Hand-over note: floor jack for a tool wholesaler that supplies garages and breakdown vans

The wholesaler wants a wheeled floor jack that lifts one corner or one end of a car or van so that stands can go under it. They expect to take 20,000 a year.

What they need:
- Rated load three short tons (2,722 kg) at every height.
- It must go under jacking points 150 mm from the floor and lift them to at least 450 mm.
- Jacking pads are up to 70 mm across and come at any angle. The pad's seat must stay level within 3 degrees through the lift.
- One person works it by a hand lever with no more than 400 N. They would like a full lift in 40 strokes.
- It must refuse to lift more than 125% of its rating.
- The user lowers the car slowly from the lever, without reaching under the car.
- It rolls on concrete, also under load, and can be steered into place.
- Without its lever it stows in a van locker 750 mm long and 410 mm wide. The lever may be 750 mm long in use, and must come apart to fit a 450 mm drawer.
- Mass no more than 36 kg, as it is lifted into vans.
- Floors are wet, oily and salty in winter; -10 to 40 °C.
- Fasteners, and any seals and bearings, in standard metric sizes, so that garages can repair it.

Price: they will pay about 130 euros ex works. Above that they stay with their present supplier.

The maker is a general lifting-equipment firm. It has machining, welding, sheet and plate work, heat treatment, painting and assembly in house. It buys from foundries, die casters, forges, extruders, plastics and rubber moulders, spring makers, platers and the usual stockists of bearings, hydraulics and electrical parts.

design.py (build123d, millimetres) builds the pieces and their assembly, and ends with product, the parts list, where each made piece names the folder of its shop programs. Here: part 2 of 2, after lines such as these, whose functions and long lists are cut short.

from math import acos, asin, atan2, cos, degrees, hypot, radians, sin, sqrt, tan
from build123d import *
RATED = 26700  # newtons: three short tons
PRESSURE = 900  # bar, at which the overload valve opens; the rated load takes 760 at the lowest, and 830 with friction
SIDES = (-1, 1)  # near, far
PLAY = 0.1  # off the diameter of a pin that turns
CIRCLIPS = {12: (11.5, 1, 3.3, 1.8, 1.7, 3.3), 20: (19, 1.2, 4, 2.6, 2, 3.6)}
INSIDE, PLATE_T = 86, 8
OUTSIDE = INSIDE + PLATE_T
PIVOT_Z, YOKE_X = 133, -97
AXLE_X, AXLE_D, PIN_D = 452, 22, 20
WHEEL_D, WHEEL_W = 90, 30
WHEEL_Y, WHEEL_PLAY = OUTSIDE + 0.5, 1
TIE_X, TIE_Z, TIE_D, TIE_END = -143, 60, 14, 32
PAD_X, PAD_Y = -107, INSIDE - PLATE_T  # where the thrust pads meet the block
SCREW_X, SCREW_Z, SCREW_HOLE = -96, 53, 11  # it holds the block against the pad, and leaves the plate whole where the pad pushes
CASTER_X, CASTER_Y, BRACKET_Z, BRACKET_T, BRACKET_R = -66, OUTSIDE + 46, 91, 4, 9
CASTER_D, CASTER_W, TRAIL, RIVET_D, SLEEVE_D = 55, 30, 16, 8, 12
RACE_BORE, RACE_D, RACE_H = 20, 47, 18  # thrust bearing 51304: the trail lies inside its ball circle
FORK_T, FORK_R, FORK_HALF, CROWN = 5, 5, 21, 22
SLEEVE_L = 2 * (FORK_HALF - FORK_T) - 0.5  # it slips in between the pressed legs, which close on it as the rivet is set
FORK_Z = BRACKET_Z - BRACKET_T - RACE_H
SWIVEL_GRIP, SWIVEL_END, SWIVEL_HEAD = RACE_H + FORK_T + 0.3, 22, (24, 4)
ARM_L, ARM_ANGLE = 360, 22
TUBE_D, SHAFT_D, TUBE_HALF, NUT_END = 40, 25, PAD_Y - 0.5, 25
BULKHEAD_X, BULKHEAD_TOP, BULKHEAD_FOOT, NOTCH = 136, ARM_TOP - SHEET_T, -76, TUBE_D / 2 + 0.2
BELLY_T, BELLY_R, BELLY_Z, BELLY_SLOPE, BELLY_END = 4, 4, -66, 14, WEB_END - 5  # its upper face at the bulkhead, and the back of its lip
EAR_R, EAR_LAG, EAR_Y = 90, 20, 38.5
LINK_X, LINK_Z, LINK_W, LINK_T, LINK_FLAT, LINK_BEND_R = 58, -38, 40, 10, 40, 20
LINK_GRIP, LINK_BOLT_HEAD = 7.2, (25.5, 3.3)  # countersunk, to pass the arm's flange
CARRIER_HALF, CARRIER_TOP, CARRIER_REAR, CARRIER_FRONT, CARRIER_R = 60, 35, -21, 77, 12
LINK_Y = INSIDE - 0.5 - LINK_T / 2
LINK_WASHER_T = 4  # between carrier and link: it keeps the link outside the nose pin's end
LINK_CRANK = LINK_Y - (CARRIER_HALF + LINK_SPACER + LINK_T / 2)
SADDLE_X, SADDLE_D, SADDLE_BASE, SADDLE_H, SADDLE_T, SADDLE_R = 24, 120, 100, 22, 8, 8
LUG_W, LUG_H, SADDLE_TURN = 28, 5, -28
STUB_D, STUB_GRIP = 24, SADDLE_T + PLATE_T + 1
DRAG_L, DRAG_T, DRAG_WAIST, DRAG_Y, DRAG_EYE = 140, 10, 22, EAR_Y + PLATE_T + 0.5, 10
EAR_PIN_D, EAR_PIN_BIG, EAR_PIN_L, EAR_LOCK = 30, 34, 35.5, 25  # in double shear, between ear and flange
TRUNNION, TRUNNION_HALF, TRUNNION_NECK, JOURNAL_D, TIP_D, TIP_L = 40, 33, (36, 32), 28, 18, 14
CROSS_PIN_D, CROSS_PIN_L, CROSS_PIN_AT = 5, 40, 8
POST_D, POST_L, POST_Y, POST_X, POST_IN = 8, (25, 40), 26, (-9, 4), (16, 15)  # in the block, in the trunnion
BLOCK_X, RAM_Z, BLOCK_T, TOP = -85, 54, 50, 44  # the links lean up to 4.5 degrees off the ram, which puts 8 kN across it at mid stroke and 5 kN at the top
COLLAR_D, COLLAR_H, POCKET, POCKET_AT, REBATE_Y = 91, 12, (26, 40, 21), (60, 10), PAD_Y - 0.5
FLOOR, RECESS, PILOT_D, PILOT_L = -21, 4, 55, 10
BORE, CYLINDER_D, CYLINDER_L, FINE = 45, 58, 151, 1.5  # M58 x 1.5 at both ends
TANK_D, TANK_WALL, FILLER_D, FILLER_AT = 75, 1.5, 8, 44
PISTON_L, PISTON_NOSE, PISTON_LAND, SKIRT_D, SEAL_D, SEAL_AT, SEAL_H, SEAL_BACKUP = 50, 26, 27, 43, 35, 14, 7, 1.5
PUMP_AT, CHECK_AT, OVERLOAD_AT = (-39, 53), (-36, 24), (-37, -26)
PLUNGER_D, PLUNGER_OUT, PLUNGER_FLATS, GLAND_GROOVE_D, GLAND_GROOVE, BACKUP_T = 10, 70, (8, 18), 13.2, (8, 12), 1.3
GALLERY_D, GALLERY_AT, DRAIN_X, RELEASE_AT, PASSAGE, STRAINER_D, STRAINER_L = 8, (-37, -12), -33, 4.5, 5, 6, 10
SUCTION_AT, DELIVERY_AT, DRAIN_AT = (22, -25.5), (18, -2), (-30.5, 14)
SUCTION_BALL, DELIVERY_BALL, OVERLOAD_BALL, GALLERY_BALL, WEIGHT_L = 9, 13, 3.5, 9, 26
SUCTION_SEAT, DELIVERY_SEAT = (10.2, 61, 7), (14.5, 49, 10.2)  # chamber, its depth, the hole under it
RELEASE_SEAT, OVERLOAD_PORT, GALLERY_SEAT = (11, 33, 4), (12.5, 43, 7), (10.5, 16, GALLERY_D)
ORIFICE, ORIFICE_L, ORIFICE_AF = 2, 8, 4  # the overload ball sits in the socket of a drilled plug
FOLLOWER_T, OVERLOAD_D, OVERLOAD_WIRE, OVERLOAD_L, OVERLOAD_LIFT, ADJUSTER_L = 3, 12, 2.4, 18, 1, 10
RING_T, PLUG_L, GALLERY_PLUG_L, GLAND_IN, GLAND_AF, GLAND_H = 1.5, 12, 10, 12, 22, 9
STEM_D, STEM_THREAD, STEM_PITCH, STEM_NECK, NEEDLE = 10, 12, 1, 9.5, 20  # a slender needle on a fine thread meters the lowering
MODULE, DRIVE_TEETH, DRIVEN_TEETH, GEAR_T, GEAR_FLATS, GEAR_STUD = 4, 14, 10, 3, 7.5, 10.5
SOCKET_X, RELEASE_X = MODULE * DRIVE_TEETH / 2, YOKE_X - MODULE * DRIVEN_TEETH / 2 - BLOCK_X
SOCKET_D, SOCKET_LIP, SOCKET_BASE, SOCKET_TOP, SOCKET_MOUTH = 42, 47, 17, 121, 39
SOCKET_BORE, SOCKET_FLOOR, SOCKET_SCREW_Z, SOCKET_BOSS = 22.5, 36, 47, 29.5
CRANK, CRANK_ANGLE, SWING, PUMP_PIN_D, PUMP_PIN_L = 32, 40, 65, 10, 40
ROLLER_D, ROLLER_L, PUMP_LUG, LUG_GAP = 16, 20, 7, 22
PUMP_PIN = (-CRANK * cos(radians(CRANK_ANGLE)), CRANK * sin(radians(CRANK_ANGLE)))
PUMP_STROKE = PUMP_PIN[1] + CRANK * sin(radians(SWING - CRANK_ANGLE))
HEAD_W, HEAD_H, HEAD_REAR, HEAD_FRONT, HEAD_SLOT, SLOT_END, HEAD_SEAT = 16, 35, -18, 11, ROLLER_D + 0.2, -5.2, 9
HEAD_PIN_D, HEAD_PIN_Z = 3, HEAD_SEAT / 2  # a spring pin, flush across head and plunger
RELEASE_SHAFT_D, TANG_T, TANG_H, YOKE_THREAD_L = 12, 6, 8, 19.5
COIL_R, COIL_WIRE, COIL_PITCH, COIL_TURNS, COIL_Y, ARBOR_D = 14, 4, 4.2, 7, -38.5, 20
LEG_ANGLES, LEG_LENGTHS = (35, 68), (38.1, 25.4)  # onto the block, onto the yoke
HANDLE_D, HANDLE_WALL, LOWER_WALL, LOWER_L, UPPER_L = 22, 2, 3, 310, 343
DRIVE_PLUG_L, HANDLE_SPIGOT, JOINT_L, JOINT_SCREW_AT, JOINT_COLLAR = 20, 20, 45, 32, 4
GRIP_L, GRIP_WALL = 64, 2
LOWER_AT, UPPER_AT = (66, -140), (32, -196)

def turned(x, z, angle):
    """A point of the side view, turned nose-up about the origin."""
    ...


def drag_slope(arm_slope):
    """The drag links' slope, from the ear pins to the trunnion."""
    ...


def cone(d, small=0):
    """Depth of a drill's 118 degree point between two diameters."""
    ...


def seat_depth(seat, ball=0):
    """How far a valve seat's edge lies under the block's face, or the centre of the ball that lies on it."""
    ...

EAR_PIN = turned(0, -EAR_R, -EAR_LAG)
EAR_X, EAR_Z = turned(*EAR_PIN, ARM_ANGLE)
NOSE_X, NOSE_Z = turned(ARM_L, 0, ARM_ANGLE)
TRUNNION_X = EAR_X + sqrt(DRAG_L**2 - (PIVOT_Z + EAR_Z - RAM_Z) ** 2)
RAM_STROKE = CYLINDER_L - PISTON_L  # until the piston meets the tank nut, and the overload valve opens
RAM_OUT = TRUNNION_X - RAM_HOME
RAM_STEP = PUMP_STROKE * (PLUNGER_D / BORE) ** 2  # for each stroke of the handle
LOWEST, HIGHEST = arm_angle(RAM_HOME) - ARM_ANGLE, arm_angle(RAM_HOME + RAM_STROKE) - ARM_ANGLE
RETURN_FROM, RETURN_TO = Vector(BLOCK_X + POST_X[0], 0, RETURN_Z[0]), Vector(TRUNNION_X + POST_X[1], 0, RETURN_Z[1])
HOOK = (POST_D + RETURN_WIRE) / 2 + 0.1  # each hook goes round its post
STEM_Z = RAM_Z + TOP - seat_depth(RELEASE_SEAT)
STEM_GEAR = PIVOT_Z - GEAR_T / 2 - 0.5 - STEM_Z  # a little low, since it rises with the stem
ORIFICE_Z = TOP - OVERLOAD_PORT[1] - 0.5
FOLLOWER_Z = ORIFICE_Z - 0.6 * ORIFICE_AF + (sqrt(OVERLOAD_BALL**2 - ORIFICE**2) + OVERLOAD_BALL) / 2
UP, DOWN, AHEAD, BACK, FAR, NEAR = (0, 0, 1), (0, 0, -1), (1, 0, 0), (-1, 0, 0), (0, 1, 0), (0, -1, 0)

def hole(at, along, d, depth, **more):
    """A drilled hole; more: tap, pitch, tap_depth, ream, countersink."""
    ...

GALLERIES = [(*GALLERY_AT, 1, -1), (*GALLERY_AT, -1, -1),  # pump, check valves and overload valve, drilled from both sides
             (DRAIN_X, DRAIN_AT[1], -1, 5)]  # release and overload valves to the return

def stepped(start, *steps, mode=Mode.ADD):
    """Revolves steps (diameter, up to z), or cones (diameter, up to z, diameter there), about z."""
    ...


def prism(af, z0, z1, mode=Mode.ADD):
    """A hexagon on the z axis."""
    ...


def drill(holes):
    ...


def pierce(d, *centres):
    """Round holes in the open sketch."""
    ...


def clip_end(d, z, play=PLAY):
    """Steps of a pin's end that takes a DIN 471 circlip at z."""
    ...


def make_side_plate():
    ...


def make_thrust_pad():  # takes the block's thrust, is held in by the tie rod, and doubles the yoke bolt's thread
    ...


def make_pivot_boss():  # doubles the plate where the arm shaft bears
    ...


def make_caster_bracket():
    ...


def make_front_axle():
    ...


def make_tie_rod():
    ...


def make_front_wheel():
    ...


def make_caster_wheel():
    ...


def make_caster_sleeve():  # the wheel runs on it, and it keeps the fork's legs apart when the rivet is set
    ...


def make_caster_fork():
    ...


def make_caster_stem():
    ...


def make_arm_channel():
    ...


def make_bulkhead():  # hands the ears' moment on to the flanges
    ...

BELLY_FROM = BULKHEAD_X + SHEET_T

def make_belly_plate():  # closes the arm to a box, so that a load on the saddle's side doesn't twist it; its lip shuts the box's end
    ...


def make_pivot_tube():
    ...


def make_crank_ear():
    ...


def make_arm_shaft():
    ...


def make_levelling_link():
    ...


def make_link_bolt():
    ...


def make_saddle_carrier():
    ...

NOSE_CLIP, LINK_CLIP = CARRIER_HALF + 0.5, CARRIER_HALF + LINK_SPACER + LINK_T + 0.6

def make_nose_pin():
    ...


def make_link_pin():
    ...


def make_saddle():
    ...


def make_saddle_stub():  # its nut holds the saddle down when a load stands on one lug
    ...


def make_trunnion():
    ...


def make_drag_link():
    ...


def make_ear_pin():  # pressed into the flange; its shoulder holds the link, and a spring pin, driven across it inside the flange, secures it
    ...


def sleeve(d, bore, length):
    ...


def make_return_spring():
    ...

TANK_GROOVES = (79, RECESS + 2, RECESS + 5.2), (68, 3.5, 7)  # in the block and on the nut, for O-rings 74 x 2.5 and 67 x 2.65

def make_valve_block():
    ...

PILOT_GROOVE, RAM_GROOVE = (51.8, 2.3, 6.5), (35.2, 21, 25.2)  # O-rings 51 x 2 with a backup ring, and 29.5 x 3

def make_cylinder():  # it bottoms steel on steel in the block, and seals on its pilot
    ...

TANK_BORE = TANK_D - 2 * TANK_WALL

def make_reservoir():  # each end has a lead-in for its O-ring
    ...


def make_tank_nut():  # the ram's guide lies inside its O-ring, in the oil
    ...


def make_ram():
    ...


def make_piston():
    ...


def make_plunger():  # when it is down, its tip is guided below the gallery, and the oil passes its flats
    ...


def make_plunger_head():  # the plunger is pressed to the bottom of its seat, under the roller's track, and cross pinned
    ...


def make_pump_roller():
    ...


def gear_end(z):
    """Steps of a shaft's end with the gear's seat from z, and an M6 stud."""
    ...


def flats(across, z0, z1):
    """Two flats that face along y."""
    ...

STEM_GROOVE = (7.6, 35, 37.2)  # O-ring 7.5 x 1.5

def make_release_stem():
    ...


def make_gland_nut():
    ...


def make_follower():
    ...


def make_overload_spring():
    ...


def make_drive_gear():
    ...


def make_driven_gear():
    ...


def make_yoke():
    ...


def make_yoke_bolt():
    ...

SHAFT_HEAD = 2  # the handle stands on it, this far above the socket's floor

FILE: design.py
def make_release_shaft():  # z runs down from the yoke's pivot
    head, rod = SOCKET_BORE - 4.5, RELEASE_SHAFT_D - PLAY
    foot = cone(SOCKET_BORE, head) - SOCKET_FLOOR
    with BuildPart() as shaft:
        stepped(-SOCKET_FLOOR - SHAFT_HEAD - TANG_H, (head, foot), (head, foot + cone(head, rod), rod), *clip_end(RELEASE_SHAFT_D, 0.5 - SOCKET_BASE)[:2],
                (rod, -GEAR_T / 2), *gear_end(-GEAR_T / 2))
        flats(GEAR_FLATS - 2 * PLAY, -GEAR_T / 2, GEAR_T / 2)
        flats(TANG_T, -SOCKET_FLOOR - SHAFT_HEAD, -SOCKET_TOP)
    return shaft.part


def coil_path():
    """The handle spring's wire: a leg, the coil and a leg."""
    wrap = COIL_TURNS + (LEG_ANGLES[1] - LEG_ANGLES[0]) / 360
    coil = Rot(0, 0, LEG_ANGLES[0] - 90) * Edge.make_helix(COIL_PITCH, wrap * COIL_PITCH, COIL_R)
    first, last = [Vector(turned(length, 0, angle)) for length, angle in zip(LEG_LENGTHS, LEG_ANGLES)]
    return Edge.make_line(coil @ 0, coil @ 0 - first), coil, Edge.make_line(coil @ 1, coil @ 1 + last)


def make_handle_spring():
    first, coil, last = coil_path()
    with BuildPart() as spring:
        with BuildSketch(Plane(coil @ 0, z_dir=coil % 0)):
            Circle(COIL_WIRE / 2)
        sweep(path=coil, is_frenet=True)
        for leg, end in zip((first, last), spring.faces().filter_by(GeomType.PLANE).sort_by(Axis.Z)):
            extrude(end, leg.length, dir=leg % 0)
    return spring.part


# Handle

HANDLE_BORE, LOWER_BORE = HANDLE_D - 2 * HANDLE_WALL, HANDLE_D - 2 * LOWER_WALL
JOINT_HOLES = [hole((0, 0, 0), UP, HANDLE_BORE, JOINT_L + 2), hole((0, HANDLE_D / 2, JOINT_SCREW_AT), NEAR, 6.4, 6)]
SPIGOT_HOLE = hole((0, HANDLE_BORE / 2, JOINT_COLLAR + JOINT_SCREW_AT), NEAR, 5, 23, tap=6, tap_depth=20)


def make_lower_tube():
    with BuildPart() as tube:
        add(sleeve(HANDLE_D, LOWER_BORE, LOWER_L))
        drill(JOINT_HOLES)
    return tube.part


def make_upper_tube():
    return sleeve(HANDLE_D, HANDLE_BORE, UPPER_L)


def make_drive_plug():  # its weld lies in a bevel, below the tube's surface, so that it passes into the socket
    groove = DRIVE_PLUG_L - (SOCKET_SCREW_Z - SOCKET_FLOOR - SHAFT_HEAD)
    with BuildPart() as plug:
        stepped(-HANDLE_SPIGOT, (LOWER_BORE - 0.2, 0), (LOWER_BORE + 1, 3, HANDLE_D), (HANDLE_D, groove - 4.2), (18, groove + 4.2),
                (HANDLE_D, DRIVE_PLUG_L - 1), (HANDLE_D, DRIVE_PLUG_L, HANDLE_D - 2))
        with Locations((0, 0, DRIVE_PLUG_L)):  # slot for the release shaft's tang
            Box(TANG_T + 0.5, 2 * HANDLE_D, 2 * (TANG_H + 0.5), mode=Mode.SUBTRACT)
    return plug.part


def make_handle_spigot():
    d, end = HANDLE_BORE - 0.2, JOINT_COLLAR + JOINT_L
    with BuildPart() as spigot:
        stepped(-HANDLE_SPIGOT, (d, 0), (HANDLE_D, JOINT_COLLAR - 2), (HANDLE_D, JOINT_COLLAR, d + 2), (d, end - 1), (d, end, d - 2))
        drill([SPIGOT_HOLE])
    return spigot.part


def make_grip():
    with BuildPart() as grip:
        stepped(-GRIP_WALL, (HANDLE_D + 2 * GRIP_WALL, GRIP_L - GRIP_WALL))
        fillet(grip.edges().sort_by(Axis.Z)[0], 3)
        stepped(0, (HANDLE_D - 1, GRIP_L), mode=Mode.SUBTRACT)
    return grip.part


# Standard parts

def make_nut(d, af, h):  # with a nylon insert
    with BuildPart() as nut:
        prism(af, 0, h)
        stepped(0, (af, af / 16, 1.2 * af), (1.2 * af, h - af / 16), (1.2 * af, h, af), mode=Mode.INTERSECT)
        stepped(h, (0.94 * af, h + 0.2 * d), (0.94 * af, h + 0.3 * d, 0.8 * af))
        Hole(d / 2)
    return nut.part


def make_screw(d, length, head=(), af=0, socket=0):
    """A shank below z = 0, under the steps of a round head or a hexagon (af, height)."""
    with BuildPart() as screw:
        stepped(-length, (d - 1.2, 0.6 - length, d), (d, 0), *head)
        if af:
            prism(af[0], 0, af[1])
        if socket:
            top = head[-1][1] if head else 0
            prism(socket, top - 0.6 * socket, top, mode=Mode.SUBTRACT)
    return screw.part


def make_circlip(d):
    groove, t, lug, back, eye, gap = CIRCLIPS[d]
    inner, across = groove / 2, gap / 2 + eye
    with BuildPart() as ring:
        with BuildSketch() as flat:
            with Locations((0, 0.2 * back)):
                Circle(inner + 0.8 * back)
            with Locations(*[(s * across, -0.6 * inner) for s in SIDES]):
                Rectangle(2 * eye, inner + lug, align=(Align.CENTER, Align.MAX))
            Circle(inner + lug, mode=Mode.INTERSECT)
            Circle(inner, mode=Mode.SUBTRACT)
            Rectangle(gap, inner + 2 * lug, align=(Align.CENTER, Align.MAX), mode=Mode.SUBTRACT)
            fillet(flat.vertices(), 0.15 * back)
            pierce(eye, *[(s * across, -sqrt((inner + lug - eye) ** 2 - across**2)) for s in SIDES])
        extrude(amount=t)
    return ring.part


def make_split_ring(d, bore, length):
    with BuildPart() as ring:
        add(sleeve(d, bore, length))
        Box(d, 0.3, 2 * length, align=(Align.MIN, Align.CENTER, Align.CENTER), mode=Mode.SUBTRACT)
    return ring.part


def make_o_ring(bore, cord):
    return Torus((bore + cord) / 2, cord / 2)


def make_turned(start, *steps):
    with BuildPart() as part:
        stepped(start, *steps)
    return part.part


def make_dowel(d, length):
    return make_turned(0, (0.8 * d, 0.1 * d, d), (d, length - 0.1 * d), (d, length, 0.8 * d))


def make_post(length):
    return make_turned(-length, (POST_D, 0), (14, 2), (14, 4.8, 7))


def make_orifice_plug():
    with BuildPart() as plug:
        add(make_screw(8, ORIFICE_L, socket=ORIFICE_AF))
        Hole(ORIFICE / 2)
    return plug.part


def make_rivet():
    with BuildPart() as rivet:
        with BuildSketch(Plane.XZ):
            with BuildLine():
                Polyline((0, 4.8), (0, -FORK_HALF), (RIVET_D / 2, -FORK_HALF), (RIVET_D / 2, 0), (7, 0))
                RadiusArc((7, 0), (0, 4.8), -7.5)
            make_face()
        revolve(axis=Axis.Z)
        mirror(about=Plane.XY.offset(-FORK_HALF))
    return rivet.part


def make_u_cup():
    r, w = SEAL_D / 2, (BORE - SEAL_D) / 2
    with BuildPart() as seal:
        with BuildSketch(Plane.XZ):
            Polygon((r, 0), (r + w, 0), (r + w + 0.2, SEAL_H), (r + 0.75 * w, SEAL_H), (r + w / 2, 3), (r + 0.25 * w, SEAL_H), (r - 0.2, SEAL_H), align=None)
        revolve(axis=Axis.Z)
    return seal.part


def make_grease_nipple():
    with BuildPart() as nipple:
        stepped(-5.5, (6, 0))
        prism(9, 0, 12.5)
        add(Location((0, 0, 8), (0, 90, 0)) * make_turned(0, (5, 7.3), (5, 8.3, 6.5), (6.5, 9.4), (6.5, 12, 3.2)))
    return nipple.part


def outward(x, y, z, side):
    """Local z points away from the jack's middle on that side."""
    return Location((x, side * y, z), (-90 * side, 0, 0))


def inward(x, y, z, side):
    return Location((x, side * y, z), (90 * side, 0, 0))


def upright(x, y, z, side, t, angle=0):
    """A flat piece of thickness t stands with its inner face y from the middle."""
    return Location((x, side * (y + t / 2) + t / 2, z), (90, 0, angle))


def lengthwise(x, y=0, z=RAM_Z):
    """Local z points forward, local y up."""
    return Location(Plane((x, y, z), x_dir=FAR, z_dir=AHEAD))


def in_block(x, y, z):
    return Location((BLOCK_X + x, y, RAM_Z + z))

if __name__ == "__main__":
    arm = Location((0, 0, PIVOT_Z), (0, -ARM_ANGLE, 0))
    nose = Vector(NOSE_X, 0, PIVOT_Z + NOSE_Z)
    link_rear, link_front = Vector(LINK_X, 0, PIVOT_Z + LINK_Z), nose + Vector(LINK_X, 0, LINK_Z)
    saddle = nose + Vector(SADDLE_X, 0, CARRIER_TOP)

    yoke = Location((YOKE_X, 0, PIVOT_Z))
    socket = yoke * Location((SOCKET_X, 0, 0), (180, 0, 0))
    pump_pin = Vector(YOKE_X + PUMP_PIN[0], PUMP_AT[1], PIVOT_Z + PUMP_PIN[1])
    plunger = in_block(*PUMP_AT, TOP + PUMP_STROKE)
    stem = Location((BLOCK_X + RELEASE_X, 0, STEM_Z), (0, 0, 180 / DRIVEN_TEETH))
    gears = (stem * Pos(0, 0, STEM_GEAR), socket * Pos(0, 0, -GEAR_T / 2))
    ear_pins = [arm * outward(EAR_PIN[0], EAR_Y, EAR_PIN[1], s) * Rot(0, 0, 90) for s in SIDES]
    casters = [Location((CASTER_X, s * CASTER_Y, 0)) for s in SIDES]
    cylinder_x, tank_x = BLOCK_X + FLOOR, BLOCK_X + RECESS
    piston_x, nut_x = cylinder_x + RAM_OUT, cylinder_x + CYLINDER_L
    stub = Location(saddle + Vector(0, 0, SADDLE_T), (180, 0, 0))
    galleries = [outward(BLOCK_X + x, REBATE_Y - seat_depth(GALLERY_SEAT, GALLERY_BALL), RAM_Z + z, s) for x, z, s, _ in GALLERIES]
    lower = lengthwise(*LOWER_AT, HANDLE_D / 2) * Rot(0, 0, 80)
    lean = GRIP_WALL / (UPPER_L - GRIP_L + GRIP_WALL)
    upper = lengthwise(*UPPER_AT, HANDLE_D / 2 + lean * (UPPER_L + JOINT_COLLAR)) * Rot(degrees(lean), 0, -110)
    joint_screw = upper * outward(0, HANDLE_BORE / 2 - PLAY, UPPER_L + JOINT_COLLAR + JOINT_SCREW_AT, 1)  # kept in the spigot until the halves are joined
    return_way = (RETURN_TO - RETURN_FROM).normalized()
    return_ends = [(RETURN_FROM - return_way * HOOK + Vector(0, s * POST_Y), RETURN_TO + return_way * HOOK + Vector(0, s * POST_Y)) for s in SIDES]
    suction_z, delivery_z = TOP - seat_depth(SUCTION_SEAT, SUCTION_BALL), TOP - seat_depth(DELIVERY_SEAT, DELIVERY_BALL)

    plate, pad, boss, bracket, wheel = make_side_plate(), make_thrust_pad(), make_pivot_boss(), make_caster_bracket(), make_front_wheel()
    fork, caster_wheel, caster_stem, rivet = make_caster_fork(), make_caster_wheel(), make_caster_stem(), make_rivet()
    ear, link, link_bolt, drag, ear_pin = make_crank_ear(), make_levelling_link(), make_link_bolt(), make_drag_link(), make_ear_pin()
    yoke_bolt, clip, big_nut, big_washer = make_yoke_bolt(), make_circlip(PIN_D), make_nut(16, 24, 14.8), sleeve(30, 17, 3)
    spring_pin = Pos(0, 0, -CROSS_PIN_L / 2) * make_split_ring(CROSS_PIN_D, CROSS_PIN_D - 2, CROSS_PIN_L)

    assembly = Compound(children=[
        *[upright(0, INSIDE, 0, s, PLATE_T) * plate for s in SIDES],  # Side plate
        *[upright(0, PAD_Y, 0, s, PLATE_T) * pad for s in SIDES],  # Thrust pad
        *[upright(0, PAD_Y, PIVOT_Z, s, PLATE_T) * boss for s in SIDES],  # Pivot boss
        *[c * Location((0, 0, BRACKET_Z), (0, 0, 90 - 90 * s)) * bracket for c, s in zip(casters, SIDES)],  # Caster bracket
        outward(AXLE_X, 0, WHEEL_D / 2, 1) * make_front_axle(),  # Front axle-1
        *[outward(AXLE_X, WHEEL_Y + WHEEL_W / 2, WHEEL_D / 2, s) * wheel for s in SIDES],  # Front wheel
        *[outward(AXLE_X, WHEEL_Y + WHEEL_W + WHEEL_PLAY, WHEEL_D / 2, s) * sleeve(37, 21, 3) for s in SIDES],  # Wheel washer
        *[outward(AXLE_X, WHEEL_Y + WHEEL_W + WHEEL_PLAY + 3.05, WHEEL_D / 2, s) * clip for s in SIDES],  # Axle circlip
        outward(TIE_X, 0, TIE_Z, 1) * make_tie_rod(),  # Tie rod-1
        *[outward(TIE_X, OUTSIDE, TIE_Z, s) * sleeve(20, 10.5, 2) for s in SIDES],  # Tie washer
        *[outward(TIE_X, OUTSIDE + 2, TIE_Z, s) * make_nut(10, 16, 8.4) for s in SIDES],  # Tie nut
        *[outward(SCREW_X, OUTSIDE, SCREW_Z, s) * make_screw(10, 20, [(17.5, 0.8), (17.5, 3, 14.5), (14.5, 5.5, 8)], socket=6) for s in SIDES],  # Block screw
        *[c * Pos(0, 0, FORK_Z) * fork for c in casters],  # Caster fork
        *[c * Pos(0, 0, FORK_Z + RACE_H - SWIVEL_GRIP) * caster_stem for c in casters],  # Caster stem
        *[c * Pos(0, 0, FORK_Z) * sleeve(RACE_D, RACE_BORE + 2, RACE_H / 2) for c in casters],  # Lower race
        *[c * Pos(0, 0, FORK_Z + RACE_H / 2) * sleeve(RACE_D, RACE_BORE, RACE_H / 2) for c in casters],  # Upper race
        *[c * Pos(0, 0, BRACKET_Z) * make_nut(12, 18, 10.8) for c in casters],  # Caster nut
        *[c * outward(TRAIL, 0, CASTER_D / 2, s) * caster_wheel for c, s in zip(casters, SIDES)],  # Caster wheel
        *[c * outward(TRAIL, -SLEEVE_L / 2, CASTER_D / 2, 1) * make_caster_sleeve() for c in casters],  # Caster sleeve
        *[c * outward(TRAIL, FORK_HALF, CASTER_D / 2, 1) * rivet for c in casters],  # Caster rivet
        arm * make_arm_channel(),  # Arm channel-1
        arm * Rot(90, 0, 0) * make_pivot_tube(),  # Pivot tube-1
        *[arm * upright(0, EAR_Y, 0, s, PLATE_T) * ear for s in SIDES],  # Crank ear
        arm * lengthwise(BULKHEAD_X, 0, 0) * make_bulkhead(),  # Bulkhead-1
        arm * Location((BELLY_FROM, 0, BELLY_Z), (0, -BELLY_SLOPE, 0)) * make_belly_plate(),  # Belly plate-1
        arm * Location((-TUBE_D / 2, 0, 0), (0, -90, 0)) * make_grease_nipple(),  # Grease nipple-1
        outward(0, 0, PIVOT_Z, 1) * make_arm_shaft(),  # Arm shaft-1
        *[outward(x, OUTSIDE, z, s) * big_washer for x, z in ((0, PIVOT_Z), (LINK_X, link_rear.Z)) for s in SIDES],  # Pivot washer
        *[outward(x, OUTSIDE + 3, z, s) * big_nut for x, z in ((0, PIVOT_Z), (LINK_X, link_rear.Z)) for s in SIDES],  # Pivot nut
        *[Location((LINK_X, s * LINK_Y, link_rear.Z), (0, -ARM_ANGLE, 0)) * Rot(90 + 90 * s, 0, 0) * link for s in SIDES],  # Levelling link
        *[outward(LINK_X, INSIDE - LINK_GRIP, link_rear.Z, s) * link_bolt for s in SIDES],  # Link bolt
        Location(nose) * make_saddle_carrier(),  # Saddle carrier-1
        outward(nose.X, 0, nose.Z, 1) * make_nose_pin(),  # Nose pin-1
        outward(link_front.X, 0, link_front.Z, 1) * make_link_pin(),  # Link pin-1
        *[outward(link_front.X, CARRIER_HALF + 0.2, link_front.Z, s) * sleeve(37, 21, LINK_WASHER_T) for s in SIDES],  # Link washer
        *[outward(p.X, y + 0.05, p.Z, s) * clip for p, y in ((nose, NOSE_CLIP), (link_front, LINK_CLIP)) for s in SIDES],  # Pin circlip
        Location(saddle, (0, 0, SADDLE_TURN)) * make_saddle(),  # Saddle-1
        stub * make_saddle_stub(),  # Saddle stub-1
        stub * Pos(0, 0, STUB_GRIP) * big_washer,  # Saddle washer-1
        stub * Pos(0, 0, STUB_GRIP + 3) * big_nut,  # Saddle nut-1
        Location((TRUNNION_X, 0, RAM_Z), (90, 0, 0)) * make_trunnion(),  # Trunnion-1
        *[upright(EAR_X, DRAG_Y, PIVOT_Z + EAR_Z, s, DRAG_T, drag_slope(ARM_ANGLE)) * drag for s in SIDES],  # Drag link
        *[p * ear_pin for p in ear_pins],  # Ear pin
        *[p * Location((0, 0, EAR_LOCK), (90, 0, 0)) * spring_pin for p in ear_pins],  # Lock pin
        *[Location((x, 0, RAM_Z)) * spring_pin for x in (TRUNNION_X - TRUNNION / 2 + CROSS_PIN_AT, piston_x + PISTON_L - CROSS_PIN_AT)],  # Ram pin
        *[in_block(POST_X[0], s * POST_Y, TOP + POST_L[0] - POST_IN[0]) * make_post(POST_L[0]) for s in SIDES],  # Spring post
        *[Location((RETURN_TO.X, s * POST_Y, RAM_Z + TRUNNION / 2 + POST_L[1] - POST_IN[1])) * make_post(POST_L[1]) for s in SIDES],  # Trunnion post
        *[Location(Plane(rear, x_dir=FAR, z_dir=return_way)) * make_return_spring() for rear, _ in return_ends],  # Return spring
        in_block(0, 0, 0) * make_valve_block(),  # Valve block-1
        lengthwise(cylinder_x) * make_cylinder(),  # Cylinder-1
        lengthwise(cylinder_x + PILOT_GROOVE[1] + 1.4) * make_o_ring(51.4, 2),  # Cylinder ring-1
        lengthwise(cylinder_x + PILOT_GROOVE[2] - BACKUP_T) * make_split_ring(PILOT_D, PILOT_GROOVE[0], BACKUP_T),  # Cylinder backup ring-1
        lengthwise(tank_x - STRAINER_L, SUCTION_AT[0], RAM_Z + SUCTION_AT[1]) * sleeve(STRAINER_D, 4, STRAINER_L),  # Strainer-1
        lengthwise(tank_x) * make_reservoir(),  # Reservoir-1
        lengthwise(BLOCK_X + sum(TANK_GROOVES[0][1:]) / 2) * make_o_ring(74.5, 2.5),  # Reservoir ring-1
        Location((tank_x + FILLER_AT, 0, RAM_Z + TANK_D / 2)) * make_turned(-4.5, (7, -2, 9.5), (FILLER_D + 0.4, 0), (12, 2), (12, 3, 9)),  # Filler plug-1
        lengthwise(nut_x) * make_tank_nut(),  # Tank nut-1
        lengthwise(nut_x + sum(TANK_GROOVES[1][1:]) / 2) * make_o_ring(67.35, 2.65),  # Tank nut ring-1
        lengthwise(nut_x + sum(RAM_GROOVE[1:]) / 2) * make_o_ring(29.6, 3),  # Ram ring-1
        lengthwise(piston_x + PISTON_L) * make_ram(),  # Ram-1
        lengthwise(piston_x) * make_piston(),  # Piston-1
        lengthwise(piston_x + SEAL_AT - SEAL_BACKUP) * make_split_ring(BORE - 0.04, SEAL_D, SEAL_BACKUP),  # Piston backup ring-1
        lengthwise(piston_x + SEAL_AT - SEAL_BACKUP) * Rot(180, 0, 0) * make_u_cup(),  # Piston seal-1
        *[g * Sphere(GALLERY_BALL / 2) for g in galleries],  # Gallery ball
        *[g * Pos(0, 0, GALLERY_BALL / 2 + GALLERY_PLUG_L) * make_screw(12, GALLERY_PLUG_L, socket=6) for g in galleries],  # Gallery plug
        in_block(*CHECK_AT, suction_z) * Sphere(SUCTION_BALL / 2),  # Suction ball-1
        in_block(*CHECK_AT, delivery_z) * Sphere(DELIVERY_BALL / 2),  # Delivery ball-1
        in_block(*CHECK_AT, delivery_z + DELIVERY_BALL / 2) * make_dowel(12, WEIGHT_L),  # Ball weight-1
        in_block(*CHECK_AT, TOP) * sleeve(20, 16.2, RING_T),  # Check plug ring-1
        in_block(*CHECK_AT, TOP + RING_T) * make_screw(16, PLUG_L, [(21, 3)], socket=8),  # Check plug-1
        in_block(*OVERLOAD_AT, ORIFICE_Z) * make_orifice_plug(),  # Overload seat-1
        in_block(*OVERLOAD_AT, FOLLOWER_Z - OVERLOAD_BALL / 2) * Sphere(OVERLOAD_BALL / 2),  # Overload ball-1
        in_block(*OVERLOAD_AT, FOLLOWER_Z) * make_follower(),  # Follower-1
        in_block(*OVERLOAD_AT, FOLLOWER_Z + FOLLOWER_T) * make_overload_spring(),  # Overload spring-1
        in_block(*OVERLOAD_AT, FOLLOWER_Z + FOLLOWER_T + OVERLOAD_L + ADJUSTER_L) * make_screw(14, ADJUSTER_L, socket=6),  # Adjusting screw-1
        in_block(*OVERLOAD_AT, TOP) * sleeve(18, 14.2, RING_T),  # Overload cap ring-1
        in_block(*OVERLOAD_AT, TOP + RING_T) * make_screw(14, PLUG_L, [(19, 3)], socket=6),  # Overload cap-1
        stem * make_release_stem(),  # Release stem-1
        stem * Pos(0, 0, sum(STEM_GROOVE[1:]) / 2) * make_o_ring(7.4, 1.5),  # Stem ring-1
        in_block(RELEASE_X, 0, TOP) * sleeve(20, 16.2, RING_T),  # Gland ring-1
        in_block(RELEASE_X, 0, TOP + RING_T) * Rot(180, 0, 0) * make_gland_nut(),  # Gland nut-1
        gears[0] * make_driven_gear(),  # Driven gear-1
        gears[1] * make_drive_gear(),  # Drive gear-1
        *[g * Pos(0, 0, GEAR_T) * sleeve(12, 6.4, 1.6) for g in gears],  # Gear washer
        *[g * Pos(0, 0, GEAR_T + 1.6) * make_nut(6, 10, 5.2) for g in gears],  # Gear nut
        plunger * make_plunger(),  # Plunger-1
        plunger * make_plunger_head(),  # Plunger head-1
        plunger * outward(0, -HEAD_W / 2, HEAD_PIN_Z, 1) * Rot(0, 0, 90) * make_split_ring(HEAD_PIN_D, HEAD_PIN_D - 1.2, HEAD_W),  # Head pin-1
        in_block(*PUMP_AT, TOP - GLAND_GROOVE[0] - BACKUP_T) * make_split_ring(GLAND_GROOVE_D, PLUNGER_D, BACKUP_T),  # Backup ring-1
        in_block(*PUMP_AT, TOP - GLAND_GROOVE[1] + 1.35) * make_o_ring(9.6, 2),  # Plunger ring-1
        yoke * make_yoke(),  # Yoke-1
        *[inward(YOKE_X, OUTSIDE + 3.5, PIVOT_Z, s) * yoke_bolt for s in SIDES],  # Yoke bolt
        *[outward(YOKE_X, OUTSIDE, PIVOT_Z, s) * sleeve(27.4, 16.2, 3.5) for s in SIDES],  # Lock washer
        outward(pump_pin.X, pump_pin.Y - PUMP_PIN_L / 2, pump_pin.Z, 1) * make_dowel(PUMP_PIN_D, PUMP_PIN_L),  # Pump pin-1
        outward(pump_pin.X, pump_pin.Y - ROLLER_L / 2, pump_pin.Z, 1) * make_pump_roller(),  # Pump roller-1
        Location((YOKE_X, COIL_Y, PIVOT_Z), (90, 0, 0)) * make_handle_spring(),  # Handle spring-1
        socket * make_release_shaft(),  # Release shaft-1
        socket * Pos(0, 0, 0.55 - SOCKET_BASE) * make_circlip(RELEASE_SHAFT_D),  # Shaft circlip-1

        yoke * Location((SOCKET_X - SOCKET_BOSS, 0, SOCKET_SCREW_Z), (0, -90, 0)) * make_screw(8, 20, af=(13, 5.3)),  # Socket screw-1

        lower * make_lower_tube(),  # Lower tube-1
        lower * Pos(0, 0, LOWER_L) * make_drive_plug(),  # Drive plug-1
        upper * make_upper_tube(),  # Upper tube-1
        upper * Pos(0, 0, UPPER_L) * make_handle_spigot(),  # Handle spigot-1
        joint_screw * make_screw(6, 10, [(10.5, 0.5), (10.5, 1.8, 8.7), (8.7, 3.3, 5)], socket=4),  # Joint screw-1
        upper * make_grip(),  # Grip-1
    ])

    RED, BLACK, ZINC = "#9e0b20 paint", "black paint", "zinc steel"
    S235, S355, S700, C45, CASE = "mild steel S235", "structural steel S355", "structural steel S700MC", "steel C45", "case-hardening steel 16MnCr5"
    ALLOY = "alloy steel 42CrMo4"  # bar and tube come hardened and tempered; the block cools in air from the forge, and yields at 480 MPa
    FREE_CUTTING, BOLT_STEEL, IRON = "free-cutting steel 11SMnPb30", "bolt steel 23MnB4", "ductile iron"

    made = {
        "Side plate": (S700, RED), "Thrust pad": (S355, RED), "Pivot boss": (S355, RED), "Caster bracket": (S355, RED), "Front axle": (ALLOY, RED),
        "Front wheel": (IRON, BLACK), "Tie rod": (ALLOY, ZINC), "Caster fork": (S355, RED), "Caster stem": (BOLT_STEEL, ZINC),
        "Caster wheel": ("cast iron", BLACK), "Caster sleeve": (S235, ZINC), "Arm channel": (S355, RED), "Pivot tube": (S355, RED),
        "Crank ear": (S700, RED), "Bulkhead": (S355, RED), "Belly plate": (S355, RED),
        "Arm shaft": (ALLOY, ZINC), "Levelling link": (S355, RED), "Link bolt": (BOLT_STEEL, ZINC), "Saddle carrier": (S355, RED),
        "Nose pin": (ALLOY, RED), "Link pin": (ALLOY, RED), "Saddle": (S355, BLACK), "Saddle stub": (S355, BLACK),
        "Trunnion": (ALLOY, "blackened steel"), "Drag link": (ALLOY, "blackened steel"), "Ear pin": (CASE, "blackened steel"),
        "Return spring": ("spring steel", "blackened steel"), "Valve block": (ALLOY, RED), "Cylinder": (ALLOY, "steel"), "Reservoir": (S235, RED),
        "Tank nut": (IRON, RED), "Ram": (ALLOY, "chrome"), "Piston": (IRON, "steel"), "Follower": (C45, "steel"),
        "Overload spring": ("spring steel", "steel"), "Release stem": (ALLOY, ZINC), "Gland nut": (FREE_CUTTING, ZINC),
        "Driven gear": (CASE, ZINC), "Drive gear": (CASE, ZINC), "Plunger": (ALLOY, "chrome"), "Plunger head": (C45, "blackened steel"),
        "Pump roller": ("bearing steel 100Cr6", "ground steel"), "Yoke": (IRON, RED), "Yoke bolt": (BOLT_STEEL, ZINC),
        "Handle spring": ("spring steel", ZINC), "Release shaft": (C45, ZINC), "Lower tube": (S355, BLACK), "Drive plug": (S355, BLACK),
        "Upper tube": (S355, BLACK), "Handle spigot": (S355, BLACK), "Grip": ("rubber NBR", "#6b7482 rubber"),
    }
    pieces = {name: {"folder": name.lower().replace(" ", "_"), "material": material, "finish": finish} for name, (material, finish) in made.items()}

    def unit(name, material, finish, **more):
        return {"bought": name, "material": material, "finish": finish, **more}

    def circlip(d, finish="blackened spring steel"):
        groove, t, *_ = CIRCLIPS[d]
        return unit(f"shaft circlip DIN 471 {d} x {t}, groove {groove} x {t + 0.1:.1f}", "spring steel", finish, flexible=True)

    def thread(d, pitch, end):
        return {"male": True, "d": d, "pitch": pitch, "from": (0, 0, 0), "to": (0, 0, end)}

    def plug(name, d, pitch, length, material=C45):
        return unit(name, material, ZINC, threads=[thread(d, pitch, -length)])

    def copper_ring(size):
        return unit(f"flat sealing ring DIN 7603 {size} x {RING_T}, copper", "copper, annealed", "copper")

    def o_ring(size, shore=70):
        return unit(f"O-ring {size}, NBR {shore}", "rubber NBR", "black rubber")

    def backup_ring(size, material="PTFE"):
        return unit(f"split backup ring {size}, {material}", material, "white plastic", flexible=True)

    def post(length):
        return unit(f"grooved pin {POST_D} x {length}, round head, steel, ISO 8746", S235, ZINC)

    race = unit("thrust ball bearing 51304, 20 x 47 x 18, greased", "bearing steel 100Cr6", "ground steel")
    roll_pin = unit("slotted spring pin ISO 8752 5 x 40, heavy duty", "spring steel", "blackened steel")
    pieces |= {
        "Wheel washer": {"bought": "ISO7089 M20"}, "Tie washer": {"bought": "ISO7089 M10"}, "Tie nut": {"bought": "ISO7040 M10"},
        "Caster nut": {"bought": "ISO7040 M12"}, "Caster rivet": {"bought": "RIVET 8x42"},
        "Pivot washer": {"bought": "ISO7089 M16", "finish": "blackened steel"}, "Pivot nut": {"bought": "ISO7040 M16"},
        "Saddle washer": {"bought": "ISO7089 M16", "finish": "blackened steel"}, "Saddle nut": {"bought": "ISO7040 M16"},
        "Gear washer": {"bought": "ISO7089 M6"}, "Gear nut": {"bought": "ISO7040 M6"}, "Socket screw": {"bought": "ISO4017 M8x20"},
        "Joint screw": {"bought": "ISO7380 M6x10"}, "Ball weight": {"bought": "ISO2338 12x26"},
        "Suction ball": {"bought": "BALL 9"}, "Delivery ball": {"bought": "BALL 13"}, "Overload ball": {"bought": "BALL 3.5"}, "Gallery ball": {"bought": "BALL 9"},
        "Axle circlip": circlip(PIN_D, ZINC), "Pin circlip": circlip(PIN_D, RED), "Shaft circlip": circlip(RELEASE_SHAFT_D),
        "Lower race": race, "Upper race": race, "Ram pin": roll_pin, "Lock pin": roll_pin, "Spring post": post(POST_L[0]), "Trunnion post": post(POST_L[1]),
        "Block screw": plug("button head screw ISO 7380 M10x20, class 10.9, with locking patch", 10, 1.5, 20, ALLOY),
        "Link washer": unit(f"plain washer EN 14399-5 M20, 21 x 37 x {LINK_WASHER_T}", "steel C45", ZINC),
        "Lock washer": unit("spring lock washer M16, DIN 127 B, 16.2 x 27.4 x 3.5", "spring steel", ZINC),
        "Grease nipple": plug("right-angle M6 cone-head grease nipple", 6, 1, 5.5),
        "Head pin": unit(f"slotted spring pin ISO 8752 {HEAD_PIN_D} x {HEAD_W}, heavy duty", "spring steel", "blackened steel"),
        "Pump pin": unit("hardened dowel pin 10 m6 x 40, steel, ISO 8734", "hardened steel, 60 HRC", "ground steel"),
        "Gallery plug": plug("set screw DIN 913 M12x1.5 x 10, 45H, with locking patch", 12, FINE, GALLERY_PLUG_L, ALLOY),
        "Check plug": plug("screw plug DIN908 M16x1.5, class 10.9, hexagon socket 8", 16, FINE, PLUG_L, ALLOY),  # 100 N m clamps it with 1.5 times the oil's thrust
        "Overload seat": plug("orifice plug M8x1 x 8, 2 mm, hexagon socket 4, 45H, coated with sealant", 8, 1, ORIFICE_L, ALLOY),
        "Overload cap": plug("screw plug DIN908 M14x1.5, hexagon socket 6", 14, FINE, PLUG_L),
        "Adjusting screw": plug("set screw DIN 913 M14x1.5 x 10, with locking patch", 14, FINE, ADJUSTER_L),
        "Check plug ring": copper_ring("16 x 20"), "Overload cap ring": copper_ring("14 x 18"), "Gland ring": copper_ring("16 x 20"),
        "Reservoir ring": o_ring("74 x 2.5"), "Tank nut ring": o_ring("67 x 2.65"), "Ram ring": o_ring("29.5 x 3"), "Stem ring": o_ring("7.5 x 1.5"),
        "Cylinder ring": o_ring("51 x 2", 90), "Cylinder backup ring": backup_ring("51.8 x 55 x 1.3"),
        "Plunger ring": o_ring("9.5 x 2", 90), "Backup ring": backup_ring("10 x 13.2 x 1.3", "PA6"),
        "Piston seal": unit("hydraulic piston seal 35 x 45 x 7, polyurethane u-cup", "TPU", "blue rubber"), "Piston backup ring": backup_ring("35 x 45 x 1.5", "PA6"),
        "Strainer": unit("screw-in wire mesh strainer M6 x 10", "brass C260", "brass", threads=[thread(STRAINER_D, 1, STRAINER_L)]),
        "Filler plug": unit("rubber oil filler plug with breather slit, for an 8 mm hole", "rubber NBR", "black rubber"),
    }

    def copies(*names):
        """Groups and names with a number stay; the others mean the first copy."""
        return [n if n[0] == "@" or n[-1].isdigit() else n + "-1" for n in names]

    def both(*names):
        return [f"{n}-{k}" for n in names for k in (1, 2)]

    def joint(name, kind, on, at, axis, **more):
        return {"name": name, "type": kind, "on": on, "moves": name, "at": at, "axis": axis, **more}

    def stop(name, at, *between):
        return {"joint": name, "at": at, "between": copies(*between)}

    def flow(inlet, outlet, bar, valve_joint, opened):
        return {"of": "hydraulic oil", "bar": bar, "in": inlet, "out": outlet, "open": {valve_joint: opened}, "shut": {valve_joint: 0}}

    def put(way, travel, *names):
        return {"put": copies(*names), "from": way, "travel": travel}

    def each(way, travel, *names):
        return [put(way, travel, n) for n in names]

    def group(name, first, *steps):
        return {"group": name, "steps": [{"put": copies(first)}, *steps]}

    sides = [(1, "near", NEAR, FAR), (2, "far", FAR, NEAR)]  # copy, name, outward, inward
    arm_back, arm_down = Vector(BACK).rotate(Axis.Y, -ARM_ANGLE), Vector(DOWN).rotate(Axis.Y, -ARM_ANGLE)
    lift, ram_travel = [LOWEST, HIGHEST], [-RAM_OUT, RAM_STROKE - RAM_OUT]
    drag_swing = [drag_slope(a) - drag_slope(ARM_ANGLE) for a in (ARM_ANGLE + HIGHEST, EAR_LAG)]
    twist = 360 * DRIVEN_TEETH / DRIVE_TEETH
    suction_lift = delivery_z - DELIVERY_BALL / 2 - suction_z - SUCTION_BALL / 2
    delivery_lift = TOP + RING_T - PLUG_L - delivery_z - DELIVERY_BALL / 2 - WEIGHT_L
    check, overload = in_block(*CHECK_AT, 0).position, in_block(*OVERLOAD_AT, FOLLOWER_Z + FOLLOWER_T).position
    tank, pump_room = (tank_x + FILLER_AT, 0, RAM_Z - (CYLINDER_D + TANK_BORE) / 4), in_block(*PUMP_AT, 0).position
    coil_ends = [(Location((YOKE_X, COIL_Y, PIVOT_Z), (90, 0, 0)) * Pos(leg @ 1)).position for leg in coil_path()[::2]]

    product = {
        "name": "Three-ton hydraulic trolley jack",
        "yearly": 20000,
        "pieces": pieces,
        "bodies": {
            "frame": both("Side plate"),
            "lift": copies("Arm channel", "Pivot tube", "Bulkhead", "Belly plate", "Grease nipple", *both("Crank ear", "Ear pin", "Lock pin")),
            "carrier": copies("Saddle carrier", "Nose pin", "Link pin", *both("Link washer"), *[f"Pin circlip-{k}" for k in (1, 2, 3, 4)]),
            "saddle": copies("Saddle", "Saddle stub", "Saddle washer", "Saddle nut"),
            "ram": copies("Ram", "Piston", "Piston seal", "Piston backup ring", "Trunnion", *both("Ram pin", "Trunnion post")),
            "pump": copies("Yoke", "Pump pin", "Socket screw"),
            "roller": copies("Pump roller"), "plunger": copies("Plunger", "Plunger head", "Head pin"),
            "twist": copies("Release shaft", "Shaft circlip", "Drive gear", "Gear washer-2", "Gear nut-2"),
            "release": copies("Release stem", "Stem ring", "Driven gear", "Gear washer", "Gear nut"),
            "suction": copies("Suction ball"), "delivery": copies("Delivery ball", "Ball weight"), "overload": copies("Overload ball", "Follower"),
            **{f"{side} {body}": [f"{n}-{k}" for n in names] for k, side, *_ in sides for body, names in (
                ("link", ["Levelling link"]), ("drag link", ["Drag link"]), ("wheel", ["Front wheel"]),
                ("caster", ["Caster fork", "Caster sleeve", "Caster rivet", "Lower race"]), ("caster wheel", ["Caster wheel"]))},
        },
        "joins": [
            *[[f"{n}-{k}", f"Side plate-{k}", "weld"] for k in (1, 2) for n in ("Thrust pad", "Pivot boss", "Caster bracket")],  # all welds are MIG
            *[[ear_copy, n, "weld"] for ear_copy in both("Crank ear") for n in copies("Pivot tube", "Arm channel", "Bulkhead")],
            *[[*copies(a, b), "weld"] for a, b in (("Arm channel", "Pivot tube"), ("Arm channel", "Bulkhead"), ("Arm channel", "Belly plate"), ("Bulkhead", "Belly plate"),
                                                   ("Saddle stub", "Saddle"), ("Drive plug", "Lower tube"), ("Handle spigot", "Upper tube"))],
            *[[*copies(a, b), "press"] for a, b in (("Plunger", "Plunger head"), ("Head pin", "Plunger head"), ("Head pin", "Plunger"),
                                                    ("Pump pin", "Yoke"), ("Ram pin", "Trunnion"), ("Ram pin-2", "Piston"))],
            *[[*copies(f"{a}-{k}", b), "press"] for k in (1, 2) for a, b in (("Spring post", "Valve block"), ("Trunnion post", "Trunnion"),
                                                                           ("Ear pin", "Arm channel"), ("Lock pin", f"Ear pin-{k}"))],
            [*copies("Grip", "Upper tube"), "glue"],
            [*copies("Filler plug", "Reservoir"), "snap"], [*copies("Piston seal", "Piston"), "snap"],
        ],
        "joints": [
            joint("ram", "slide", "frame", (TRUNNION_X, 0, RAM_Z), AHEAD, range=ram_travel, holds_by="load"),
            joint("lift", "hinge", "frame", (0, 0, PIVOT_Z), NEAR, range=lift, holds_by="load"),
            joint("carrier", "hinge", "lift", nose, FAR, range=lift),
            joint("saddle", "hinge", "carrier", saddle, UP),
            joint("pump", "hinge", "frame", yoke.position, NEAR, range=[0, SWING]),
            joint("roller", "hinge", "pump", pump_pin, FAR),
            joint("plunger", "slide", "frame", plunger.position, DOWN, range=[0, PUMP_STROKE]),
            joint("twist", "hinge", "pump", socket.position, UP, range=[0, twist]),
            joint("release", "screw", "frame", stem.position, DOWN, range=[0, 360], pitch=-STEM_PITCH),  # left hand, so that clockwise at the handle shuts
            joint("suction", "slide", "frame", check, UP, range=[0, suction_lift], holds_by="load"),
            joint("delivery", "slide", "frame", check, UP, range=[0, delivery_lift], holds_by="load"),
            joint("overload", "slide", "frame", overload, UP, range=[0, OVERLOAD_LIFT], holds_by="load"),
            *[j for (k, side, out, _), caster in zip(sides, casters) for j in (
                joint(f"{side} link", "hinge", "frame", link_rear + Vector(out) * LINK_Y, NEAR, range=lift),
                joint(f"{side} drag link", "hinge", "ram", Vector(TRUNNION_X, 0, RAM_Z) + Vector(out) * DRAG_Y, NEAR, range=drag_swing),
                joint(f"{side} wheel", "hinge", "frame", Vector(AXLE_X, 0, WHEEL_D / 2) + Vector(out) * (WHEEL_Y + WHEEL_W / 2), FAR),
                joint(f"{side} caster", "hinge", "frame", caster.position + Vector(0, 0, FORK_Z), UP),
                joint(f"{side} caster wheel", "hinge", f"{side} caster", caster.position + Vector(TRAIL, 0, CASTER_D / 2), FAR))],
        ],
        "loops": [
            *[{"between": [f"{side} link", "carrier"], "at": link_front + Vector(out) * (LINK_Y - LINK_CRANK), "axis": FAR} for _, side, out, _ in sides],
            *[{"between": [f"{side} drag link", "lift"], "at": Vector(EAR_X, 0, PIVOT_Z + EAR_Z) + Vector(out) * DRAG_Y, "axis": FAR} for _, side, out, _ in sides],
            {"between": ["plunger", "roller"], "type": "slot", "along": AHEAD, "at": pump_pin, "axis": FAR},
        ],
        "couples": [{"follows": "release", "drive": "twist", "ratio": DRIVE_TEETH / DRIVEN_TEETH, "between": copies("Driven gear", "Drive gear")}],
        "stops": [
            stop("ram", ram_travel[0], "Piston", "Valve block"), stop("ram", ram_travel[1], "Piston", "Tank nut"),
            stop("pump", 0, "Yoke", "Valve block"), stop("pump", SWING, "Plunger head", "Valve block"),
            stop("release", 0, "Release stem", "Valve block"), stop("release", 360, "Release stem", "Gland nut"),
            stop("suction", 0, "Suction ball", "Valve block"), stop("suction", suction_lift, "Suction ball", "Delivery ball"),
            stop("delivery", 0, "Delivery ball", "Valve block"), stop("delivery", delivery_lift, "Ball weight", "Check plug"),
            stop("overload", 0, "Overload ball", "Overload seat"), stop("overload", OVERLOAD_LIFT, "Follower", "Adjusting screw"),
        ],
        "springs": [
            *[{"copy": copy, "from": ["frame", rear], "to": ["ram", front]} for copy, (rear, front) in zip(both("Return spring"), return_ends)],
            {"copy": "Overload spring-1", "from": ["overload", overload], "to": ["frame", overload + Vector(0, 0, OVERLOAD_L)]},
            {"copy": "Handle spring-1", "from": ["frame", coil_ends[0]], "to": ["pump", coil_ends[1]]},
        ],
        "rolls": {"along": AHEAD, "wheels": [[f"{side} {body}", f"{n}-{k}"] for k, side, *_ in sides for body, n in (("wheel", "Front wheel"), ("caster wheel", "Caster wheel"))]},
        "beside": copies("Lower tube", "Drive plug", "Upper tube", "Handle spigot", "Joint screw", "Grip"),  # in use they are joined, and stand in the socket on the tang
        "carries": [{"on": ["Saddle-1"], "newtons": RATED}],
        "spec": {
            "size": [660, None, None], "grams": 36000,
            "work": [{"drive": "ram", "by": "fluid", "out": "lift", "travel": 68}],
            "loads": [{"in": "Cylinder-1", "bar": PRESSURE}, {"joint": "pump", "newton_metres": 250}],
            "flows": [
                flow(tank, pump_room, 1, "suction", suction_lift),
                flow(pump_room, (cylinder_x + RAM_OUT / 2, 0, RAM_Z), PRESSURE, "delivery", delivery_lift),
                flow(in_block(FLOOR - 6, 0, RELEASE_AT).position, in_block(RECESS - 6, *DRAIN_AT).position, PRESSURE, "twist", twist),
            ],
        },
        "order": [
            group("piston", "Ram", put(BACK, 30, "Piston"), put(UP, 50, "Ram pin-2"), *each(BACK, 30, "Piston backup ring", "Piston seal")),
            group("cylinder", "Cylinder", *each(BACK, 20, "Cylinder backup ring", "Cylinder ring")),
            group("tank nut", "Tank nut", *each(BACK, 60, "Tank nut ring", "Ram ring")),
            group("stem", "Release stem", put(UP, 40, "Stem ring")),
            group("plunger", "Plunger", put(UP, 30, "Plunger head"), put(NEAR, 20, "Head pin")),
            group("power unit", "Valve block",  # each ball is first struck into its seat to coin it
                  *each(AHEAD, 270, "Strainer", "Reservoir ring", "@cylinder", "@piston", "Reservoir", "@tank nut"),
                  *[step for k, (_, _, s, _) in enumerate(GALLERIES, 1) for step in each((0, s, 0), 35, f"Gallery ball-{k}", f"Gallery plug-{k}")],
                  *each(UP, 90, "@stem", "Gland ring", "Gland nut", "Suction ball", "Delivery ball", "Ball weight", "Check plug ring", "Check plug", "Overload seat",
                        "Overload ball", "Follower", "Overload spring", "Adjusting screw", "Overload cap ring", "Overload cap", "Plunger ring", "Backup ring",
                        "Driven gear", "Gear washer", "Gear nut", *both("Spring post"))),
            group("drag links", "Trunnion", put(UP, 30, *both("Trunnion post")), *[put(out, 30, f"Drag link-{k}") for k, _, out, _ in sides]),
            group("saddle", "Saddle", put(DOWN, 20, "Saddle stub")),
            group("carrier", "Saddle carrier", put(UP, 50, "@saddle"), *each(DOWN, 90, "Saddle washer", "Saddle nut")),
            group("crank", "Bulkhead", put(arm_back, 20, *both("Crank ear"))),
            group("arm weldment", "Arm channel", put(arm_down, 140, "@crank"), put(arm_down, 110, "Belly plate"), put(NEAR, 180, "Pivot tube")),
            group("arm", "@arm weldment", put(arm_back, 20, "Grease nipple"), put(DOWN, 90, "@drag links"),
                  *[step for k, _, out, _ in sides for step in (put(out, 40, f"Ear pin-{k}"), put(arm_back, 50, f"Lock pin-{k}"))],
                  put(UP, 100, "@carrier"), put(NEAR, 140, "Nose pin"), put(NEAR, 150, "Link pin"),
                  *[put(out, 20, f"Pin circlip-{k}") for k, _, out, _ in sides]),
            *[group(f"{side} link", f"Levelling link-{k}", put(into, 50, f"Link bolt-{k}")) for k, side, _, into in sides],
            *[group(f"{side} plate", f"Side plate-{k}", put(into, 20, f"Thrust pad-{k}", f"Pivot boss-{k}"), put(out, 20, f"Caster bracket-{k}")) for k, side, out, into in sides],
            *[group(f"{side} caster wheel", f"Caster wheel-{k}", put(out, 40, f"Caster sleeve-{k}")) for k, side, out, _ in sides],
            *[group(f"{side} caster", f"Caster fork-{k}", put(DOWN, 90, f"Caster stem-{k}"), put(UP, 50, f"Lower race-{k}", f"Upper race-{k}"),
                    put(DOWN, 60, f"@{side} caster wheel"), put(out, 50, f"Caster rivet-{k}")) for k, side, out, _ in sides],
            group("yoke", "Yoke", {"put": copies("Handle spring"), "path": [(0, 33, 0), (0, 0, -70)]}, put(UP, 140, "Release shaft"),
                  *each(DOWN, 60, "Shaft circlip", "Drive gear", "Gear washer-2", "Gear nut-2"), put(BACK, 60, "Socket screw")),
            group("lower handle", "Lower tube", put(AHEAD, 30, "Drive plug")),
            group("upper handle", "Upper tube", put(Plane(upper).z_dir, 30, "Handle spigot"), put(Plane(joint_screw).z_dir, 15, "Joint screw"),
                  put(-Plane(upper).z_dir, 70, "Grip")),
            {"put": ["@arm"]}, put(BACK, 240, "@power unit"), put(DOWN, 50, "Ram pin"),
            *[{"put": [f"Return spring-{k}"], "path": [Vector(into) * 10, return_way * -290]} for k, _, _, into in sides],
            put(UP, 90, "@plunger"),  # then the unit is filled, bled and set
            {"put": copies("Filler plug"), "path": [(0, 0, 10), (-15, 0, 0), (0, 0, 70)]},
            put(AHEAD, 35, "Pump roller"), put(UP, 100, "@yoke"), put(FAR, 60, "Pump pin"),
            *[step for k, side, out, _ in sides for step in each(out, 30, f"Link washer-{k}", f"@{side} link", f"Pin circlip-{k + 2}")],
            put(FAR, 80, "@far plate"), put(NEAR, 240, "Front axle", "Tie rod"), put(NEAR, 80, "@near plate"), put(NEAR, 230, "Arm shaft"),
            *[step for k, side, out, _ in sides for step in (
                put(out, 30, f"Block screw-{k}"),
                put(out, 40, f"Tie washer-{k}", f"Pivot washer-{k}", f"Pivot washer-{k + 2}", f"Lock washer-{k}", f"Front wheel-{k}"),
                put(out, 70, f"Tie nut-{k}", f"Pivot nut-{k}", f"Pivot nut-{k + 2}", f"Yoke bolt-{k}", f"Wheel washer-{k}"),
                put(out, 20, f"Axle circlip-{k}"), put(DOWN, 110, f"@{side} caster"), put(UP, 30, f"Caster nut-{k}"))],
            put(NEAR, 60, "@lower handle"), put(NEAR, 60, "@upper handle"),
        ],

        "show": [
            *[move for stroke in range(1, 7) for move in ({"move": {"pump": SWING, "ram": RAM_STEP * stroke}, "seconds": 0.4}, {"move": {"pump": 0}, "seconds": 0.3})],
            {"move": {"twist": twist}, "seconds": 0.5}, {"move": {"ram": ram_travel[0]}, "seconds": 1.4}, {"move": {"twist": 0}, "seconds": 0.4},
        ],
    }
